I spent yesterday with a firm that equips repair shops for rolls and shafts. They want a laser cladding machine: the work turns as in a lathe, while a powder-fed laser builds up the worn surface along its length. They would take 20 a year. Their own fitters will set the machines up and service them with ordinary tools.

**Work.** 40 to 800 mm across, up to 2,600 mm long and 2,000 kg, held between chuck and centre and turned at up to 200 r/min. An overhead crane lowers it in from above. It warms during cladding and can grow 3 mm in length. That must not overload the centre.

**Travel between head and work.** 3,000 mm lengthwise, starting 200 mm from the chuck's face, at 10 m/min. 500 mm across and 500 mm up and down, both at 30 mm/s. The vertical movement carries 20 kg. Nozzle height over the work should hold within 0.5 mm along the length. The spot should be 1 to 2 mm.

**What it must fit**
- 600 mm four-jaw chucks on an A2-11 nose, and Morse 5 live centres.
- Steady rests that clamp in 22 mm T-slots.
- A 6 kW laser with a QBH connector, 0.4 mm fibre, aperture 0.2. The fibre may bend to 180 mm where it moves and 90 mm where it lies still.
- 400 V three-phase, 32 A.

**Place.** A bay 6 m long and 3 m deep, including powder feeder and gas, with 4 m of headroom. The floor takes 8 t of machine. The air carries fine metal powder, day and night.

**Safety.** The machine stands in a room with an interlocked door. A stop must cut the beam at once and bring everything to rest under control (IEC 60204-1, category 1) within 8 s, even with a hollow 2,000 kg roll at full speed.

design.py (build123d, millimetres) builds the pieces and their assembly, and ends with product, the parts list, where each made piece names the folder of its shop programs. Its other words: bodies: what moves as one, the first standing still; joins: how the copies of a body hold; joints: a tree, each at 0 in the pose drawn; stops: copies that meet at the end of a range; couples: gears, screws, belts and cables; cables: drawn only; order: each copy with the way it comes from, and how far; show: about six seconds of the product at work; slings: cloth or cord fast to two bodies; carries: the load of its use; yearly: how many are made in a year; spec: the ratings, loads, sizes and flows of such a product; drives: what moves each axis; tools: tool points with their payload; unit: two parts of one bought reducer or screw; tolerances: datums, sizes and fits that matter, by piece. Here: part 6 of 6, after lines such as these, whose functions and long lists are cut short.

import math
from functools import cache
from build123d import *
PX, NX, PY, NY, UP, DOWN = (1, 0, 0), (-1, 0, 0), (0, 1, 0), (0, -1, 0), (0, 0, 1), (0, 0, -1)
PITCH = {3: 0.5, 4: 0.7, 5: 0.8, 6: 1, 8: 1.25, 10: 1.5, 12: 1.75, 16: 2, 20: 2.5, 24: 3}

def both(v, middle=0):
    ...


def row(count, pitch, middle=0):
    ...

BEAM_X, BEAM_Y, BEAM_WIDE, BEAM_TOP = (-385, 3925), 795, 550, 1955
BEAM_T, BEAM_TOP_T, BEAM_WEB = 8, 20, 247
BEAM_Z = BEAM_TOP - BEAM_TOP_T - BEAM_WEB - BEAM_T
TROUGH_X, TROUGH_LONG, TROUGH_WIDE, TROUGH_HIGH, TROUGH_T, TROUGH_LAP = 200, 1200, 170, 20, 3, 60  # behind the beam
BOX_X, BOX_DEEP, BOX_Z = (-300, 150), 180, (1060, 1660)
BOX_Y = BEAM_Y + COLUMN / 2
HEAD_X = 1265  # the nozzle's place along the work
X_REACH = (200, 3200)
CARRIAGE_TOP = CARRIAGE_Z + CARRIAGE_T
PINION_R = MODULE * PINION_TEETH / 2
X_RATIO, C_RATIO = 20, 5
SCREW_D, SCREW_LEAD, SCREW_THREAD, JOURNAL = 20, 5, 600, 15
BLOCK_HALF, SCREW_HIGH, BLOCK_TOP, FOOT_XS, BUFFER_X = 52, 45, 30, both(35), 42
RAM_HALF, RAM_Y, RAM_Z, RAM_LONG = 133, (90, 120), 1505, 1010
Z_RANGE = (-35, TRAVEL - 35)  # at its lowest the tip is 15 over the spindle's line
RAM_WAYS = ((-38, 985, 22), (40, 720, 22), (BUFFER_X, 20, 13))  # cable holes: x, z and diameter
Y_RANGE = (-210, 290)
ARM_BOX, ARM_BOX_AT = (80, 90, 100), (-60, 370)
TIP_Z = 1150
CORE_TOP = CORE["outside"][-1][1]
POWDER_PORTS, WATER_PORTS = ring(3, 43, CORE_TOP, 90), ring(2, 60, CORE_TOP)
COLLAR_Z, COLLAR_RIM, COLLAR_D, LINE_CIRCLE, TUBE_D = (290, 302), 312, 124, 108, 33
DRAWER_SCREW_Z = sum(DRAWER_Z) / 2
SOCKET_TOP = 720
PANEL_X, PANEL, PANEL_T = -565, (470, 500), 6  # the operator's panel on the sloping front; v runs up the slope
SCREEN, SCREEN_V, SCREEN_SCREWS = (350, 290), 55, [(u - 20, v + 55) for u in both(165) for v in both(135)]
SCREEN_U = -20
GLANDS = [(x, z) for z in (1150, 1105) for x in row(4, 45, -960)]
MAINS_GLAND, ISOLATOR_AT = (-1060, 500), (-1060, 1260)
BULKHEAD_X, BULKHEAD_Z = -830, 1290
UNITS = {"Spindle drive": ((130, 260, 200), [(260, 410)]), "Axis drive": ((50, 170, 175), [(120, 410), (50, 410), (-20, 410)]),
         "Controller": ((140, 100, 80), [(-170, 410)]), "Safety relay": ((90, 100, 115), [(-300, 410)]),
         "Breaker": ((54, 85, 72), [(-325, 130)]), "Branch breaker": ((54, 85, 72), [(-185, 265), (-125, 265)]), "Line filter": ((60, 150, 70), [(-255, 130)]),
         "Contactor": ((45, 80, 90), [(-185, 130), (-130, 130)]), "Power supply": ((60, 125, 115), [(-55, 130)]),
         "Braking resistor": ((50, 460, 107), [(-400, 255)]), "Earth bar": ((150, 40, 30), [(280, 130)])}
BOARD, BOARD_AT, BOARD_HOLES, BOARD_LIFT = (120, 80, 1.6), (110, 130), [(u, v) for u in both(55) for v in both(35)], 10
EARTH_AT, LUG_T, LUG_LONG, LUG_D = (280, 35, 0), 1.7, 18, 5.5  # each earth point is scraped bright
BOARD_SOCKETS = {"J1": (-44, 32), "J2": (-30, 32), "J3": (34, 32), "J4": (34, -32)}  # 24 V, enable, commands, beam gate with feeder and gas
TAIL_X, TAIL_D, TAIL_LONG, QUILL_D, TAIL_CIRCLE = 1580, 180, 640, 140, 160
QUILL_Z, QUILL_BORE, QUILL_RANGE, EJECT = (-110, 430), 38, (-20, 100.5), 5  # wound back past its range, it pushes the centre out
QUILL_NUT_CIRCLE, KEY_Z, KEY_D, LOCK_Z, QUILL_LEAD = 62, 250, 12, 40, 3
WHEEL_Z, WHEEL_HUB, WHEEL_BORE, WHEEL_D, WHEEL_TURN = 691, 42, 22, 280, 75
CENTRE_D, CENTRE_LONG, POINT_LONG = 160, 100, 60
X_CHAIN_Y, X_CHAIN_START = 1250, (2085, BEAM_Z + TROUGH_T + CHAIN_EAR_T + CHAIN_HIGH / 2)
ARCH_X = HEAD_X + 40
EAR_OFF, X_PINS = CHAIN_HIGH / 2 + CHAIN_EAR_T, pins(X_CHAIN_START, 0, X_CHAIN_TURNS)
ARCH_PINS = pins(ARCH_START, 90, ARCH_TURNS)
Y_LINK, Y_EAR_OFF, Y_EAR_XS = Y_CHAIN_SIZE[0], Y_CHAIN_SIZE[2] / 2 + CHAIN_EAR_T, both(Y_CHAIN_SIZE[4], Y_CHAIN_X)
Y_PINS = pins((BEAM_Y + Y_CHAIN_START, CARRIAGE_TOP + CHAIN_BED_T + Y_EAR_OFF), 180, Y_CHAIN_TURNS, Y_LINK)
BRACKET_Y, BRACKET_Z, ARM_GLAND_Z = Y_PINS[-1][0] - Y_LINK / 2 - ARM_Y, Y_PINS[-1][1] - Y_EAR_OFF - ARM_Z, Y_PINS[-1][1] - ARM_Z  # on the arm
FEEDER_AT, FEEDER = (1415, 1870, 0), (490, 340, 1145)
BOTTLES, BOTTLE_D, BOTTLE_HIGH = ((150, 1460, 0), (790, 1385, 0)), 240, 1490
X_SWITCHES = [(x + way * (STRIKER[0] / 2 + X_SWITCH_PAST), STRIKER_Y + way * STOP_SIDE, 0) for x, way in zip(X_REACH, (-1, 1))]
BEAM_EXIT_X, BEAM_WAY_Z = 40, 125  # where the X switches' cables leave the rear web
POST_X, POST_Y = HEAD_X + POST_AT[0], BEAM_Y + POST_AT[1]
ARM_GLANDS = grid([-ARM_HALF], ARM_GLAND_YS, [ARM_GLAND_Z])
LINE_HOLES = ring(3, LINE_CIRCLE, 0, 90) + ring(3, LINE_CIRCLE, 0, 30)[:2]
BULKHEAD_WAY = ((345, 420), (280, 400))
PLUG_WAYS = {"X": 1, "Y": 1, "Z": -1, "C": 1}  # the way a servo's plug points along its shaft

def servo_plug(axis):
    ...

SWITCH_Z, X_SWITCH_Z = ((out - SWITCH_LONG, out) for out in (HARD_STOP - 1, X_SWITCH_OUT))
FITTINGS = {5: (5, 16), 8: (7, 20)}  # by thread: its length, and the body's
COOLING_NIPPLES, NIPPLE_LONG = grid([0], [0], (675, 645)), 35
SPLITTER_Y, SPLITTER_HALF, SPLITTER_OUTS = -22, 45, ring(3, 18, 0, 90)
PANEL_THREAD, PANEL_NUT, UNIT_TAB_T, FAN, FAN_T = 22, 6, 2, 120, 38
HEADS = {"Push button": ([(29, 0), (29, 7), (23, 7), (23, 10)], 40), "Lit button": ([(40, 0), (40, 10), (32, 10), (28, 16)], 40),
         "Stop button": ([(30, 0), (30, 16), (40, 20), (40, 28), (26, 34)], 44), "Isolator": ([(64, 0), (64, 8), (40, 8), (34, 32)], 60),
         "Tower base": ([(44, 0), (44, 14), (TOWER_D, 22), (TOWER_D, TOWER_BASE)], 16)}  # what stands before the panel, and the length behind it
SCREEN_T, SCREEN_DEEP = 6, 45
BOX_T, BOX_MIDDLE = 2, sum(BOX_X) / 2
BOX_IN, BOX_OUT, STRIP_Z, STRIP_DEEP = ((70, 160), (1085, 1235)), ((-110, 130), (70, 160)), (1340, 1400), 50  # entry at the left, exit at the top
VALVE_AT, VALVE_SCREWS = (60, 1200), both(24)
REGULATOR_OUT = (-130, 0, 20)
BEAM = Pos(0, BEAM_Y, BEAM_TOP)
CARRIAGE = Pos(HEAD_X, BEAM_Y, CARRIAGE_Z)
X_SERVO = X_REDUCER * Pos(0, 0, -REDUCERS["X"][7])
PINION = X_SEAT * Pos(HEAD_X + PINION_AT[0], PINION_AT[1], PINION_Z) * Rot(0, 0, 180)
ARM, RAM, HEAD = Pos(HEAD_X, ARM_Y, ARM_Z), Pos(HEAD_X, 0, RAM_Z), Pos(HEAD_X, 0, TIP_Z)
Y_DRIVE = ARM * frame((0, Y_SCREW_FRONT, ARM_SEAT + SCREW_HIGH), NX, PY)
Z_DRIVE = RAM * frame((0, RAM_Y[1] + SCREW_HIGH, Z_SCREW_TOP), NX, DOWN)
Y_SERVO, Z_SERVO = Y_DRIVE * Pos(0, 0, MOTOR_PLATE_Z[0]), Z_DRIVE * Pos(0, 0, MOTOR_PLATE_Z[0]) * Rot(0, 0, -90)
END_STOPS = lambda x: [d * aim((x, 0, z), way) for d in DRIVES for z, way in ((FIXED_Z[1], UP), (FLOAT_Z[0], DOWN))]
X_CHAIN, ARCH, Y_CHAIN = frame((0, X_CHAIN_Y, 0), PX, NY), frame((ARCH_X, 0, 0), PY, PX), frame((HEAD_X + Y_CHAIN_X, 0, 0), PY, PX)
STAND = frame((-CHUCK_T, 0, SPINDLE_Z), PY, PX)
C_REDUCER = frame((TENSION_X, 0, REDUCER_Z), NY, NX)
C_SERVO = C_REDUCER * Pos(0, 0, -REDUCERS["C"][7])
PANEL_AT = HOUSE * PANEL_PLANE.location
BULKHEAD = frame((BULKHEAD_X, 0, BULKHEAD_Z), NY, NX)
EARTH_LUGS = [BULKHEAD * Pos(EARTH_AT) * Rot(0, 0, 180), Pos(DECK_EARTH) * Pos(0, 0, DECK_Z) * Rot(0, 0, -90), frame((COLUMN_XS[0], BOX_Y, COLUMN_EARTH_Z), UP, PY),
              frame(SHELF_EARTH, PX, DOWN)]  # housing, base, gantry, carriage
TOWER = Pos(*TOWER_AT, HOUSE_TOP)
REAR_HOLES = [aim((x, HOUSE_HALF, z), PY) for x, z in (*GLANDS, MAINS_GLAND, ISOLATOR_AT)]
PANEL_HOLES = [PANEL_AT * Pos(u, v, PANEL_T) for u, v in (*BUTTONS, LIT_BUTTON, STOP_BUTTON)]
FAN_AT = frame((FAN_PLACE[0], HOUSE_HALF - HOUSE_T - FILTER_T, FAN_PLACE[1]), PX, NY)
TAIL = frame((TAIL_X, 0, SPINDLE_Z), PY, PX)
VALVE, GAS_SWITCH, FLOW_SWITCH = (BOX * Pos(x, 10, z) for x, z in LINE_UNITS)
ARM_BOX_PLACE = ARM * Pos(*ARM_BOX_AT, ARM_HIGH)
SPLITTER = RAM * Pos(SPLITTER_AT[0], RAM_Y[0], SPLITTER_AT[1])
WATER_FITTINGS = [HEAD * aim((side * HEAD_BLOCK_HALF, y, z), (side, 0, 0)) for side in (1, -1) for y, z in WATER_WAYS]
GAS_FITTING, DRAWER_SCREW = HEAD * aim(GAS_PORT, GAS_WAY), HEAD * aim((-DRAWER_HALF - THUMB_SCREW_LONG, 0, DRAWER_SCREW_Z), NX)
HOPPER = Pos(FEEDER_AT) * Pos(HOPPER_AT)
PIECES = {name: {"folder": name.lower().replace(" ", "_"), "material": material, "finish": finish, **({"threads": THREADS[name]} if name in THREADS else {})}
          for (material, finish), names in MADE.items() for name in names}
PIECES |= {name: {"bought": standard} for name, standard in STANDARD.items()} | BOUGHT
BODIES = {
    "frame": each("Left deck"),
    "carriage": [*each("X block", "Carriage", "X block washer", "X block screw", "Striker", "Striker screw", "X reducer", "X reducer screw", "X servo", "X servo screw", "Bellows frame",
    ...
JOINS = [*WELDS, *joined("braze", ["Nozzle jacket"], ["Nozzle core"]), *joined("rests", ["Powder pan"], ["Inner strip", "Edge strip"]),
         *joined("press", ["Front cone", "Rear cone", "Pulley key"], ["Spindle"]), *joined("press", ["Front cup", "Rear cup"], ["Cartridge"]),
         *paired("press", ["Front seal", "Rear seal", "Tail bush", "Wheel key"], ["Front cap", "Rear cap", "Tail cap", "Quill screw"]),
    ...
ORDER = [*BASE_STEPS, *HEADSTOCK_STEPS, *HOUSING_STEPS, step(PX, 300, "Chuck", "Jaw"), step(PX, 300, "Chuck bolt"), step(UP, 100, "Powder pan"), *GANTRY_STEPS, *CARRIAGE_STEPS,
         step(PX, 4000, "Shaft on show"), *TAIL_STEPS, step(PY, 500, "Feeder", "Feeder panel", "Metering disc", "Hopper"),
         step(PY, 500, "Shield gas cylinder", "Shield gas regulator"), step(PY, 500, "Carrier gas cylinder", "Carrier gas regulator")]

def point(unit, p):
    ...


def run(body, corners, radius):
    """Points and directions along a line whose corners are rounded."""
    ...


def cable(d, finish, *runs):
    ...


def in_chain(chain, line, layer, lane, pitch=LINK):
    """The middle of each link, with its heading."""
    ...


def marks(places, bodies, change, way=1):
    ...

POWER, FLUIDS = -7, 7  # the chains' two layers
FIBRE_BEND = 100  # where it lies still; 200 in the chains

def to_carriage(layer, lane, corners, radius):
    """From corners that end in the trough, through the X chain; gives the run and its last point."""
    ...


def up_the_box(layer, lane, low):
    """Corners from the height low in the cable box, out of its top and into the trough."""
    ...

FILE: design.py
def to_ram(d, finish, layer, lane, before, after, radius=0):
    """Through both chains; after gives the corners below the arch's mouth in the shroud."""
    radius = radius or 6 * d
    first, start = to_carriage(layer, lane, before, radius)
    places = in_chain(ARCH, ARCH_PINS, layer, -lane)[::-1]
    foot, mouth, side, front = places[0][0] - Vector(0, 30, 0), places[-1][0] - Vector(0, 0, 30), ARCH_X - 245 + lane, X_CHAIN_Y - 245 + lane
    between = run("carriage", [start, (side, start.Y, start.Z), (side, front, foot.Z), (foot.X, front, foot.Z), foot], FIBRE_BEND)
    return cable(d, finish, first, between, marks(places, ("carriage", "ram"), 26, -1), run("ram", [mouth, mouth - Vector(0, 0, 140), *after], radius))


def to_arm(d, finish, lane, before, k, inside):
    """Through the X chain, down the post, across the carriage, and through the Y chain and gland k into the arm; the two cables lie side by side."""
    first, start = to_carriage(POWER, lane, before, 4 * d)
    side, floor = (7, -7)[k], CARRIAGE_TOP + 6
    places, gland = in_chain(Y_CHAIN, Y_PINS, 0, side, Y_LINK), point(ARM, ARM_GLANDS[k])
    (x, y, z), out, down, behind, across = places[0][0], 1379 - side, POST_X + 17 + side, POST_Y + 58 - side, POST_Y + 21 - side
    return cable(d, finish, first,
                 run("carriage", [start, (out, start.Y, start.Z), (out, behind, start.Z), (down, behind, start.Z), (down, behind, floor), (1390, behind, floor), (1300, across, floor),
                                  (x, across, floor), (x, across - 76, z), (x, y + 40, z)], 3.8 * d),
                 marks(places, ("carriage", "arm"), 11), run("arm", [places[-1][0] + Vector(0, 30, 0), (x, gland.Y, gland.Z), gland + Vector(9 + 4 * d, 0, 0), *inside], 3.5 * d))


def terminal(name, side, across=0, k=0):
    """A terminal at the top (1) or foot (-1) of a unit on the bulkhead."""
    (_, high, deep), places = UNITS[name]
    return point(BULKHEAD, (places[k][0] + across, places[k][1] + side * (high / 2 - 7), deep - 16))


def board_terminal(socket):
    return point(BULKHEAD, Vector(BOARD_AT) + Vector(*BOARD_SOCKETS[socket], BOARD_LIFT + BOARD[2] + 8))


def lug_end(k, out=0):
    return point(EARTH_LUGS[k], (LUG_LONG + out, 0, LUG_D / 2))


LOOM_X = BULKHEAD_X - 245  # the nearest to the bulkhead of the planes in which the cabinet's wires run


def loom(p, out=0):
    return (LOOM_X - out, p.Y, p.Z)


def wire(d, a, b, finish="black rubber", out=0):
    return cable(d, finish, run("frame", [a, loom(a, out), loom(b, out), b], 3.2 * d))


def phases(a, b):
    """Three single cores of 6 mm2, between the middles of two rows of terminals."""
    return [wire(5, a + Vector(0, pitch, 0), b + Vector(0, pitch, 0), out=6 * k) for k, pitch in enumerate(row(3, 14))]


def signal(a, b, d=4):
    return wire(d, a, b, BLUE_WIRE, 36)


def through_gland(k, start, end):
    """Corners from a terminal out of gland k, and through the cable box's left side as far as x = end."""
    (x, z), y = GLANDS[k], BOX_Y + 150 - 14 * (k % 4)
    return [start, loom(start), (LOOM_X, start.Y + 60, z + 110 - 14 * (k % 4)), (x, 330, z), (x, y, z), (end, y, z)]


def servo_feed(k, lane):
    return through_gland(k, terminal("Axis drive", -1, k=k), -130) + up_the_box(POWER, lane, GLANDS[k][1])


def strip(x, side):
    """Corners from the top (1) or foot (-1) of the cable box's terminal strip."""
    z = STRIP_Z[side > 0]
    return [(x, BOX_Y + 35, z), (x, BOX_Y + 35, z + side * 45)]


def to_strip(k, d, start, x, finish="grey rubber"):
    """From the housing through gland k to the foot of the strip."""
    return cable(d, finish, run("frame", [*through_gland(k, start, x), (x, BOX_Y + 35, GLANDS[k][1]), strip(x, -1)[0]], 3.2 * d))


def from_strip(x, lane):
    """Corners from the top of the strip into the trough."""
    return [*strip(x, 1), (x, X_CHAIN_Y - lane - 100, 1490), *up_the_box(POWER, lane, 1570)]


def down_the_box(x, low):
    """Corners from the foot of the strip out through the box's floor."""
    return [*strip(x, -1), (x, BOX_Y + 82, 1200), (x, BOX_Y + 82, low)]


def to_floor(x, d):
    return [*down_the_box(x, 420), (x, 1300, 380), (x, 1300, d / 2 + 0.5)]


def line_lead(unit, x, side):
    """From the cap of a valve or switch in the cable box to the strip."""
    out = point(unit, (0, 92, 0))
    return cable(4, "grey rubber", run("frame", [point(unit, (0, 65, 0)), out, (x, out.Y, out.Z), (x, BOX_Y + 35, out.Z), strip(x, side)[0]], 13))


def port(unit, side, out=0):
    """The top (1) or bottom (-1) port of a valve or switch."""
    return point(unit, (0, 15, side * (22 + out)))


def to_panel(k, d, start, unit, deep):
    """Through the bulkhead to the back of something on the panel or the roof."""
    way = point(BULKHEAD, (BULKHEAD_WAY[0][0] + 12, BULKHEAD_WAY[1][0] + 16 + 10 * k, 0))
    return cable(d, "grey rubber", run("frame", [start, loom(start), loom(way), way + Vector(45, 0, 0), way + Vector(45, 90, 0), point(unit, (0, 0, -deep - 60)), point(unit, (0, 0, -deep))], 3.2 * d))


def plug(servo, axis, out=0):
    return point(servo, Vector(servo_plug(axis)) + Vector(0, 0, out * PLUG_WAYS[axis]))


def head(*corners):
    return [point(HEAD, c) for c in corners]


def to_nozzle(inlet, hole):
    """Corners from above the collar down to a fitting on the nozzle."""
    top = CORE_TOP + FITTINGS[5][1]
    return head((*hole[:2], COLLAR_Z[1] + 50), (*hole[:2], top + 70), (*inlet[:2], top + 25), (*inlet[:2], top))


def switch_tail(unit, out):
    return [point(unit, (0, 0, SWITCH_Z[0])), point(unit, (0, 0, SWITCH_Z[0] - out))]


def x_switch(k):
    (x, y, _), z = X_SWITCHES[k], BEAM_Z + BEAM_T + BEAM_WAY_Z + 5 * (2 * k - 1)
    return cable(4, "grey rubber", run("frame", [point(BEAM, (x, y, X_SWITCH_Z[0])), (x, BEAM_Y + y, z), (BEAM_EXIT_X, BEAM_Y + y, z), (BEAM_EXIT_X, BOX_Y + 76, z), (115 + 8 * k, BOX_Y + 76, z), (115 + 8 * k, BOX_Y + 76, 1600 - 20 * k),
                                                 *strip(25 + 14 * k, 1)[::-1]], 13))


def y_switch(k):
    tail, hole = switch_tail(END_STOPS(-BUFFER_X)[k], 12.5), point(ARM_BOX_PLACE, (8, 6 * (2 * k - 1) * 0.6, 0))
    return cable(4, "grey rubber", run("arm", [*tail, (tail[1].X, tail[1].Y, hole.Z - 50), hole - Vector(0, 0, 50), hole + Vector(0, 0, ARM_BOX[2] - 22)], 12.2))

def from_coupling(x, y, lane):
    """Corners from a coupling in the cable box's floor."""
    return [(x, BOX_Y + y, BOX_Z[0] + BOX_T), (x, BOX_Y + y, 1290), *up_the_box(FLUIDS, lane, 1500)]


def nipple_end(k, out=0):
    return point(HEAD, Vector(COOLING_NIPPLES[k]) + Vector(NIPPLE_LONG + out, 0, 0))


def fitting_end(k, out=0):
    return point(WATER_FITTINGS[k], (0, 0, FITTINGS[8][1] + out))


def bottle_tail(k, z):
    start = point(Pos(BOTTLES[k]) * Pos(0, 0, BOTTLE_HIGH), REGULATOR_OUT)
    return [start, (start.X - 25, start.Y, start.Z - 100), (start.X - 25, start.Y, z)]


ORANGE, EARTH_WIRE, BLUE_WIRE, CLEAR_HOSE, BLUE_HOSE = "#d8741c rubber", "#9ab820 rubber", "#2a3c90 rubber", "#d8d8d0 plastic", "#2a62c8 plastic"
X_FEED, X_END = to_carriage(POWER, 8, servo_feed(1, 8), 40)
EARTH_FEED, EARTH_END = to_carriage(POWER, -38, from_strip(-74, -38), 30)
X_PLUG, Y_PLUG, Z_PLUG, C_PLUG = (plug(servo, axis) for servo, axis in ((X_SERVO, "X"), (Y_SERVO, "Y"), (Z_SERVO, "Z"), (C_SERVO, "C")))
Z_WAY, UPPER_WAY, LOWER_WAY = (point(RAM, (x, RAM_Y[0], z)) for x, z, _ in RAM_WAYS)
Z_TAILS = [switch_tail(unit, 0)[0] for unit in END_STOPS(-BUFFER_X)[2:]]
ISOLATOR_BACK, FEEDER_SIDE = point(REAR_HOLES[-1], (0, 0, -HEADS["Isolator"][1])), FEEDER_AT[0] - FEEDER[0] / 2
BREAKER_INS, BAR_FEET = [terminal("Breaker", -1, u) for u in row(3, 14)], [terminal("Earth bar", -1, u) for u in row(4, 40)]
EARTHED = [terminal("Braking resistor", -1), terminal("Line filter", -1, 23), terminal("Power supply", -1, 20), *[terminal("Axis drive", -1, 18, k) for k in (2, 1, 0)], terminal("Spindle drive", -1, 55)]
DRIVE_INPUTS = lambda small, large: [*[terminal("Axis drive", -1, small, k) for k in (2, 1, 0)], terminal("Spindle drive", -1, large)]
FIBRE_START, SPINDLE_OUT = from_coupling(-260, 70, 20), terminal("Spindle drive", -1) - Vector(0, 0, 1)
SPLITS = [point(SPLITTER, (x, y + SPLITTER_Y, -SPLITTER_HALF)) for x, y, _ in SPLITTER_OUTS]
SPLIT_WAYS = (head((-85, 78, 560), (-85, 78, 410), (0, 66, 385)), head((-112, 70, 560), (-112, 70, 420), (-75, -27, 385)), head((-72, 72, 560), (-72, 72, 415), (-85, -66, 395), (42, -66, 380)))
CABLES = [
    # mains
    cable(16, "black rubber", run("frame", [(MAINS_GLAND[0], 1700, 8), (MAINS_GLAND[0], 1320, 8), (MAINS_GLAND[0], 1320, MAINS_GLAND[1]), (MAINS_GLAND[0], 390, MAINS_GLAND[1]), (MAINS_GLAND[0], 390, ISOLATOR_AT[1]), ISOLATOR_BACK], 60)),
    *[cable(5, "black rubber", run("frame", [start, (start.X, end.Y, start.Z), (start.X, end.Y, end.Z), end], 20)) for start, end in zip([ISOLATOR_BACK + Vector(x, 0, 5) for x in row(3, 6)], BREAKER_INS)],
    *phases(terminal("Breaker", 1), terminal("Line filter", 1)), *phases(terminal("Line filter", -1), terminal("Contactor", -1)), *phases(terminal("Contactor", 1), terminal("Contactor", 1, k=1)),
    *phases(terminal("Contactor", -1, k=1), terminal("Spindle drive", 1)), *phases(terminal("Contactor", -1, k=1), terminal("Branch breaker", -1, k=1)),
    *phases(terminal("Line filter", -1), terminal("Branch breaker", -1)), *[wire(7, terminal("Branch breaker", 1, 14 - 14 * k, 1), terminal("Axis drive", 1, k=k)) for k in range(3)],
    wire(7, terminal("Branch breaker", 1), terminal("Power supply", -1)), wire(10, terminal("Spindle drive", -1, 35), terminal("Braking resistor", 1)),
    # earth
    cable(5, EARTH_WIRE, run("frame", [ISOLATOR_BACK - Vector(0, 0, 5), (ISOLATOR_AT[0], BAR_FEET[1].Y, ISOLATOR_AT[1] - 5), (ISOLATOR_AT[0], BAR_FEET[1].Y, BAR_FEET[1].Z), BAR_FEET[1]], 20)),
    *[wire(5, terminal("Earth bar", 1, u), end, EARTH_WIRE, 20) for u, end in zip(row(len(EARTHED), 20), EARTHED)],
    cable(5, EARTH_WIRE, run("frame", [BAR_FEET[0], BAR_FEET[0] - Vector(45, 0, 0), lug_end(0, 60) - Vector(55, 0, 0), lug_end(0, 60), lug_end(0)], 16)),
    cable(5, EARTH_WIRE, run("frame", [BAR_FEET[3], loom(BAR_FEET[3], 20), (LOOM_X - 20, -460, 1300), (LOOM_X - 20, -460, lug_end(1).Z), lug_end(1, 100), lug_end(1)], 20)),
    to_strip(7, 5, BAR_FEET[2], -172, EARTH_WIRE), cable(5, EARTH_WIRE, run("frame", [*down_the_box(10, 1030), lug_end(2, 40), lug_end(2)], 16)),
    cable(5, EARTH_WIRE, EARTH_FEED, run("carriage", [EARTH_END, EARTH_END - Vector(22, 0, 0), lug_end(3, 20), lug_end(3)], 20)),
    # 24 V and signals in the housing
    *[signal(terminal("Power supply", 1, u), end) for u, end in zip(row(7, 6, 3), [terminal("Safety relay", -1, 38), terminal("Controller", -1, 50), board_terminal("J1"), *DRIVE_INPUTS(10, -25)])],
    cable(4, BLUE_WIRE, run("frame", [terminal("Power supply", 1, -23), loom(terminal("Power supply", 1, -23), 36), loom(point(FAN_AT, (0, 0, 2 * FAN_T)), 36), point(FAN_AT, (0, 0, 2 * FAN_T)), point(FAN_AT, (0, 0, FAN_T))], 13)),
    wire(6, terminal("Controller", -1, 30), board_terminal("J3"), "grey rubber"),
    *[wire(5, a, b, "#6a3c96 rubber") for a, b in zip([terminal("Controller", 1, 50)] + [terminal("Axis drive", 1, 16, k) for k in (2, 1, 0)],
                                                       [terminal("Axis drive", 1, -16, k) for k in (2, 1, 0)] + [terminal("Spindle drive", 1, -55)])],
    *[to_panel(k + 2, 4, terminal("Controller", 1, -52 + 8 * k), hole, HEADS["Push button"][1]) for k, hole in enumerate(PANEL_HOLES[:-2])],
    to_panel(7, 7, terminal("Controller", 1, 5), PANEL_AT * Pos(SCREEN_U, SCREEN_V, PANEL_T), SCREEN_DEEP), to_panel(8, 5, terminal("Controller", 1, 22), TOWER, HEADS["Tower base"][1]),
    to_strip(3, 10, terminal("Controller", -1), -192), to_strip(4, 8, board_terminal("J4"), -116), to_strip(6, 8, terminal("Controller", -1, -25), -154),
    # stop circuit: stop and reset buttons; quick stop and safe torque off of each drive; the contactors' coils and mirror contacts; controller, board and resistor; door and laser interlock
    to_panel(0, 6, terminal("Safety relay", 1, -30), PANEL_HOLES[-1], HEADS["Stop button"][1]), to_panel(1, 5, terminal("Safety relay", 1, -20), PANEL_HOLES[-2], HEADS["Lit button"][1]),
    *[signal(terminal("Safety relay", 1, u), end, 6) for u, end in zip(row(4, 10, 20), DRIVE_INPUTS(-15, -45))],
    *[signal(terminal("Safety relay", -1, 12 * k + u / 2), terminal("Contactor", 1, u, k)) for k in (0, 1) for u in both(7)],
    *[signal(terminal("Safety relay", -1, u), end) for u, end in ((30, terminal("Controller", -1, -50)), (23, board_terminal("J2")), (-35, terminal("Braking resistor", 1, 18)))],
    to_strip(5, 10, terminal("Safety relay", -1, -20), -135),
    # servos; the axis drives are Z, X and Y in turn
    cable(16, ORANGE, run("frame", [SPINDLE_OUT, loom(SPINDLE_OUT), (LOOM_X, -400, 1000), (LOOM_X, -400, C_PLUG.Z), (-520, -400, C_PLUG.Z), (-520, 0, C_PLUG.Z), C_PLUG], 55)),
    to_ram(11, ORANGE, POWER, -6, servo_feed(0, -6), [(Z_WAY.X, 73, 2314), (Z_WAY.X, 45, 2400), (Z_WAY.X, 45, Z_WAY.Z), (Z_WAY.X, Z_PLUG.Y, Z_WAY.Z), Z_PLUG]),
    cable(11, ORANGE, X_FEED, run("carriage", [X_END, (1358, X_END.Y, X_END.Z), (1358, 985, X_END.Z), (X_PLUG.X, 985, X_END.Z), (X_PLUG.X, 985, X_PLUG.Z - 50), X_PLUG - Vector(0, 0, 50), X_PLUG], 38)),
    to_arm(10, ORANGE, 35, servo_feed(2, 35), 1, [point(ARM, p) for p in ((-76, 545, ARM_GLAND_Z), (-76, 455, 120), (0, 325, 102))] + [plug(Y_SERVO, "Y", 100), Y_PLUG]),
    # limit switches and what the cable box feeds
    x_switch(0), x_switch(1), y_switch(0), y_switch(1),
    to_arm(7, "grey rubber", 21, from_strip(-42, 21), 0, [point(ARM, (-88, 540, ARM_GLAND_Z)), *[point(ARM_BOX_PLACE, p) for p in ((-28, 75, -40), (-6, 0, -40), (-6, 0, ARM_BOX[2] - 22))]]),
    to_ram(4, "grey rubber", POWER, -20, from_strip(-54, -20), [(UPPER_WAY.X, 65, UPPER_WAY.Z + 60), (UPPER_WAY.X, 65, UPPER_WAY.Z), (UPPER_WAY.X, Z_TAILS[0].Y, UPPER_WAY.Z), Z_TAILS[0]]),
    to_ram(4, "grey rubber", POWER, -30, from_strip(-64, -30), [(1385, 72, 2100), (1385, 72, LOWER_WAY.Z), (LOWER_WAY.X, 72, LOWER_WAY.Z), (LOWER_WAY.X, Z_TAILS[1].Y, LOWER_WAY.Z), Z_TAILS[1]], 16),
    line_lead(VALVE, 22, -1), line_lead(GAS_SWITCH, 8, 1), line_lead(FLOW_SWITCH, -185, 1),
    cable(7, "black rubber", run("frame", [*to_floor(-95, 7), (-95, 1900, 4), (FEEDER_SIDE - 150, 1900, 4), (FEEDER_SIDE - 80, 1900, 200), (FEEDER_SIDE, 1900, 200)], 50)),
    cable(7, "black rubber", run("frame", [(FEEDER_SIDE, 1980, 120), (FEEDER_SIDE - 80, 1980, 120), (FEEDER_SIDE - 80, 1980, 4), (FEEDER_SIDE - 80, 2250, 4)], 40)),  # the feeder's own mains cord
    *[cable(d, "grey rubber", run("frame", [*to_floor(x, d), (x, 1700, d / 2 + 0.5)], 50)) for x, d in ((-78, 10), (-3, 6))],  # to the laser, and to the room's door switch
    # fibre; water by way of the fibre's connector, the head block and the nozzle, and back through the flow switch
    to_ram(10, "#d8b820 rubber", FLUIDS, 20, [*FIBRE_START[:-2], (TROUGH_X - 50, *FIBRE_START[-2][1:]), (TROUGH_X + 250, *FIBRE_START[-1][1:])], head((0, 0, SOCKET_TOP + 150), (0, 0, SOCKET_TOP)), FIBRE_BEND),
    to_ram(8, BLUE_HOSE, FLUIDS, -12, from_coupling(-218, 88, -12), [nipple_end(0, 50) + Vector(0, 0, 200), nipple_end(0, 50), nipple_end(0)]),
    cable(8, BLUE_HOSE, run("ram", [nipple_end(1), nipple_end(1, 80), fitting_end(0, 45), fitting_end(0)], 40)),
    cable(4, CLEAR_HOSE, run("ram", [fitting_end(2), fitting_end(2, 26), *head((-96, 35, 400)), *to_nozzle(WATER_PORTS[1], LINE_HOLES[4])], 14)),
    cable(4, CLEAR_HOSE, run("ram", [fitting_end(1), fitting_end(1, 22), *head((92, 25, 440), (92, 25, 390)), *to_nozzle(WATER_PORTS[0], LINE_HOLES[3])], 14)),
    to_ram(8, BLUE_HOSE, FLUIDS, -28, [port(FLOW_SWITCH, 1), port(FLOW_SWITCH, 1, 50), *up_the_box(FLUIDS, -28, 1620)], [*head((105, 38, 900), (105, 38, 780), (-105, 30, 750), (-105, 20, 560)), fitting_end(3, 35), fitting_end(3)]),
    cable(8, BLUE_HOSE, run("frame", [port(FLOW_SWITCH, -1), (*tuple(port(FLOW_SWITCH, -1))[:2], BOX_Z[0] + BOX_T)], 0)),
    # powder and gas
    to_ram(6, "black rubber", FLUIDS, 35, [point(HOPPER, (0, -55, 95)), point(HOPPER, (20, -100, 110)), (1560, 1770, 1400), (1750, 1740, 1430), (1920, 1680, 1380), (2100, 1600, 1295), (2520, 1390, 1650), (2400, 1380, 1770),
            (1835, 1380, 1770), (1835, X_CHAIN_Y - 35, 1760), (1955, X_CHAIN_Y - 35, X_PINS[0][1] + FLUIDS)],
           [point(SPLITTER, (0, SPLITTER_Y, z)) for z in (200, SPLITTER_HALF)]),
    *[cable(4, CLEAR_HOSE, run("ram", [start, start - Vector(0, 0, 30), *way, *to_nozzle(inlet, hole)], 20)) for start, way, inlet, hole in zip(SPLITS, SPLIT_WAYS, POWDER_PORTS, LINE_HOLES)],
    cable(6, "black rubber", run("frame", [*bottle_tail(0, 700), (VALVE_AT[0], BOX_Y + 110, 700), (VALVE_AT[0], BOX_Y + 110, 1090), port(VALVE, -1, 48), port(VALVE, -1)], 40)),
    cable(6, "black rubber", run("frame", [port(VALVE, 1), port(VALVE, 1, 30), port(GAS_SWITCH, -1, 130), port(GAS_SWITCH, -1)], 40)),
    to_ram(6, "black rubber", FLUIDS, 4, [port(GAS_SWITCH, 1), port(GAS_SWITCH, 1, 55), (-58, BOX_Y + 45, 1547), (-58, BOX_Y + 106, 1575), *up_the_box(FLUIDS, 4, 1630)],
           [point(GAS_FITTING, (0, 0, 45)) + Vector(0, 0, 480), point(GAS_FITTING, (0, 0, 45)), point(GAS_FITTING, (0, 0, FITTINGS[5][1]))]),
    cable(6, "black rubber", run("frame", [*bottle_tail(1, 300), (BOTTLES[1][0] - 155, 1850, 300), (FEEDER_SIDE, 1850, 300)], 80)),
]


def hinge(name, on, at, axis, moves=None, **more):
    return {"name": name, "type": "hinge", "on": on, "moves": moves or name, "at": list(at.position), "axis": list(axis), **more}


def slide(name, on, moves, at, axis, span, **more):
    return {"name": name, "type": "slide", "on": on, "moves": moves, "at": list(at.position), "axis": list(axis), "range": list(span), **more}


X_RANGE, SCREW_TURN, QUILL_TURNS = [x - HEAD_X for x in X_REACH], 360 / SCREW_LEAD, [360 * z / QUILL_LEAD for z in QUILL_RANGE]

MOUTH = list(point(HEAD, (0, 0, 1)))
PORT_MOUTHS = [list(point(HEAD, (x, y, z + FITTINGS[5][1] - 1))) for x, y, z in WATER_PORTS + POWDER_PORTS]
FLOWS = [*[{"of": "water", "bar": 4, "in": list(fitting_end(k, -1)), "out": list(fitting_end(k + 2, -1)), "bore": 2} for k in (0, 1)],
         {"of": "water", "bar": 4, "in": PORT_MOUTHS[0], "out": PORT_MOUTHS[1], "bore": 2},
         {"of": "nitrogen", "bar": 0.2, "in": PORT_MOUTHS[2], "out": MOUTH, "bore": 0.5},  # carries the powder through the ring gap
         {"of": "argon", "bar": 0.2, "in": list(point(GAS_FITTING, (0, 0, FITTINGS[5][1] - 1))), "out": MOUTH, "bore": 2}]  # shields the cover glass and the melt

product = {
    "name": "Laser cladding gantry for shafts and rolls",
    "yearly": 20,
    "pieces": PIECES,
    "bodies": BODIES,
    "joins": JOINS,
    # X passes the tailstock only with the head raised. The chuck's jaws (25 to 500) and the riser (centre up to 2,900 from the chuck) are set by their screws and drawn fixed
    "joints": [hinge("C", "frame", STAND, PX, "spindle"), hinge("C pulley", "frame", C_REDUCER, PX), hinge("C rotor", "frame", C_SERVO, PX),
               slide("X", "frame", "carriage", CARRIAGE, PX, X_RANGE, after={"Z": 300}), hinge("X pinion", "carriage", PINION, UP), hinge("X rotor", "carriage", X_SERVO, UP),
               slide("Y", "carriage", "arm", ARM, PY, Y_RANGE), hinge("Y screw", "arm", Y_DRIVE, PY),
               slide("Z", "arm", "ram", RAM, UP, Z_RANGE), hinge("Z screw", "ram", Z_DRIVE, UP),
               slide("drawer", "ram", "drawer", HEAD * Pos(0, 0, DRAWER_SCREW_Z), NY, (0, 80), comes_out=True, after={"drawer screw": 180}, holds_by=["Drawer screw-1", "Glass drawer-1"]),
               hinge("drawer screw", "ram", DRAWER_SCREW, NX, type="screw", pitch=PITCH[4], range=[0, 10800], comes_out=True, holds_by=["Drawer screw-1", "Glass drawer-1"]),
               hinge("handwheel", "frame", TAIL * Pos(0, 0, WHEEL_Z), PX, range=QUILL_TURNS, after={"lock": 90}),
               slide("quill", "frame", "quill", TAIL, PX, QUILL_RANGE, holds_by=["Quill screw-1", "Quill nut-1"]),
               hinge("lock", "frame", TAIL * Pos(TAIL_D / 2, 0, LOCK_Z), PY, type="screw", pitch=PITCH[12], range=[0, 4500], comes_out=True, holds_by=["Lock lever-1", "Quill-1"]),
               hinge("point", "quill", TAIL * Pos(0, 0, QUILL_Z[0] - CENTRE_LONG), PX)],
    "stops": [{"joint": "quill", "at": QUILL_RANGE[0], "between": ["Quill-1", "Key screw-1"]}, {"joint": "quill", "at": QUILL_RANGE[1], "between": ["Live centre-1", "Ejector pin-1"]},
              {"joint": "drawer", "at": 0, "between": ["Glass drawer-1", "Drawer housing-1"]}],
    "couples": [{"follows": "C pulley", "drive": "C", "between": ["Motor pulley-1", "Spindle pulley-1"], "belt": "Belt-1"},
                {"follows": "C rotor", "drive": "C pulley", "ratio": C_RATIO, "between": ["Spindle reducer input-1", "Spindle reducer output-1"], "unit": True},
                {"follows": "X pinion", "drive": "X", "ratio": math.degrees(1 / PINION_R), "between": ["Pinion-1", "Rack-1"]},
                {"follows": "X rotor", "drive": "X pinion", "ratio": X_RATIO, "between": ["X reducer input-1", "X reducer output-1"], "unit": True},
                {"follows": "Y screw", "drive": "Y", "ratio": SCREW_TURN, "between": ["Ball screw-1", "Ball nut-1"], "unit": True},
                {"follows": "Z screw", "drive": "Z", "ratio": SCREW_TURN, "between": ["Ball screw-2", "Ball nut-2"], "unit": True},
                {"follows": "quill", "drive": "handwheel", "ratio": QUILL_LEAD / 360, "left": True, "between": ["Quill nut-1", "Quill screw-1"]}],
    "slings": [["Left bellows-1", "frame", "carriage"], ["Right bellows-1", "frame", "carriage"], ["Z bellows-1", "arm", "ram"],
               ["X chain-1", "frame", "carriage"], ["Y chain-1", "carriage", "arm"], ["Arch chain-1", "carriage", "ram"]],
    "drives": [{"joint": "C", "by": ["Spindle servo-1", "Spindle servo rotor-1"], "rated": 430, "peak": 1070, "speed": 1200},
               {"joint": "X", "by": ["X servo-1", "X servo rotor-1"], "rated": 2160, "peak": 6300, "speed": 167},
               {"joint": "Y", "by": ["Y servo-1", "Y servo rotor-1"], "rated": 1400, "peak": 4200, "speed": 30},
               {"joint": "Z", "by": ["Z servo-1", "Z servo rotor-1"], "rated": 2700, "peak": 4050, "speed": 30, "brake": True}],  # Z's drive is set to 1.5 times the rated torque, to spare the hard stop's block
    "tools": [{"on": "Nozzle tip-1", "at": [HEAD_X, 0, TIP_Z], "payload_kg": 20}],
    # Mains, 400 V three-phase 32 A, in 6 mm2: isolator, breaker, filter, two contactors in series, then the four drives; the 24 V supply hangs before the contactors.
    #   The 24 V supply has a 10 A branch breaker, and the three axis drives share another. The feeder has a 230 V cord of its own.
    #   Spindle servo: 7.5 kW drive (26 A, 65 A peak) with its braking resistor; X, Y and Z servos: a 1 kW drive each (3.5 A, 10 A peak).
    #   One hybrid cable takes each servo's power, earth, encoder and brake leads. The Z drive switches the Z brake (24 V 0.5 A) itself, and closes it as it trips.
    #   The earth core goes to the earth bar, and from there one wire each to the drives, filter, supply, resistor, housing, base and cable box; from the box to gantry and carriage.
    # 24 V 10 A from the power supply: controller, touch panel, the drives' logic, safety relay, relay board, fan, signal tower.
    #   Controller inputs: six limit switches (by the cable box's strip, those of Y by the arm box), five buttons, the safety relay's state, the laser's ready and fault,
    #   water flow and gas pressure. It commands the drives over their bus, and sets the laser's power and the feeder's rate by 0 to 10 V.
    #   Relay board: K1 beam gate, K2 powder feeder, K3 gas valve (0.2 A); its coils are fed through the safety relay.
    #   Safety relay inputs, two channels each: the stop button in series with the resistor's thermal switch, and the room's door switch.
    #   At once it opens both channels of the laser's interlock, drops the relay board, tells the controller and orders all four drives to a quick stop (the spindle with a hollow roll of 2 t, 800 across: 6 s).
    #   After 8 s it takes their torque off and drops both contactors. Only the lit button resets it, and only if both contactors' mirror contacts are closed.
    # The 6 kW laser and its chiller are separate units, and the machine runs only in an interlocked room; fibre and water end in the cable box, the leads to laser and door on the floor behind it.
    # The cable box's split entry frames and the buttons' and isolator's contact blocks are not drawn
    "cables": CABLES,
    "order": ORDER,
    "tolerances": {"together": [["Column flange", "Column seat"], ["Tail sole", "Riser top"]]},  # reamed for their dowels once they are on the spindle's line
    "show": [{"move": {"Z": -7.5}, "seconds": 0.3}, {"move": {"C": 1080, "X": -950}, "seconds": 3, "steady": True}, {"move": {"Z": 300, "Y": 200}, "seconds": 1},
             {"move": {"X": 0, "Y": 0}, "seconds": 1}, {"move": {"X": 700}, "seconds": 0.7}, {"move": {"X": 0}, "seconds": 0.7}, {"move": {"Z": 0}, "seconds": 0.7}],
    "carries": [{"on": ["Chuck-1"], "newtons": 10000}, {"on": ["Centre point-1"], "newtons": 10000}],
    "spec": {"grams": 6000000, "volts": 400, "watts": 10000, "flows": FLOWS,
             "loads": [{"on": "Centre point-1", "newtons": 16000, "way": list(PX)}]},
}
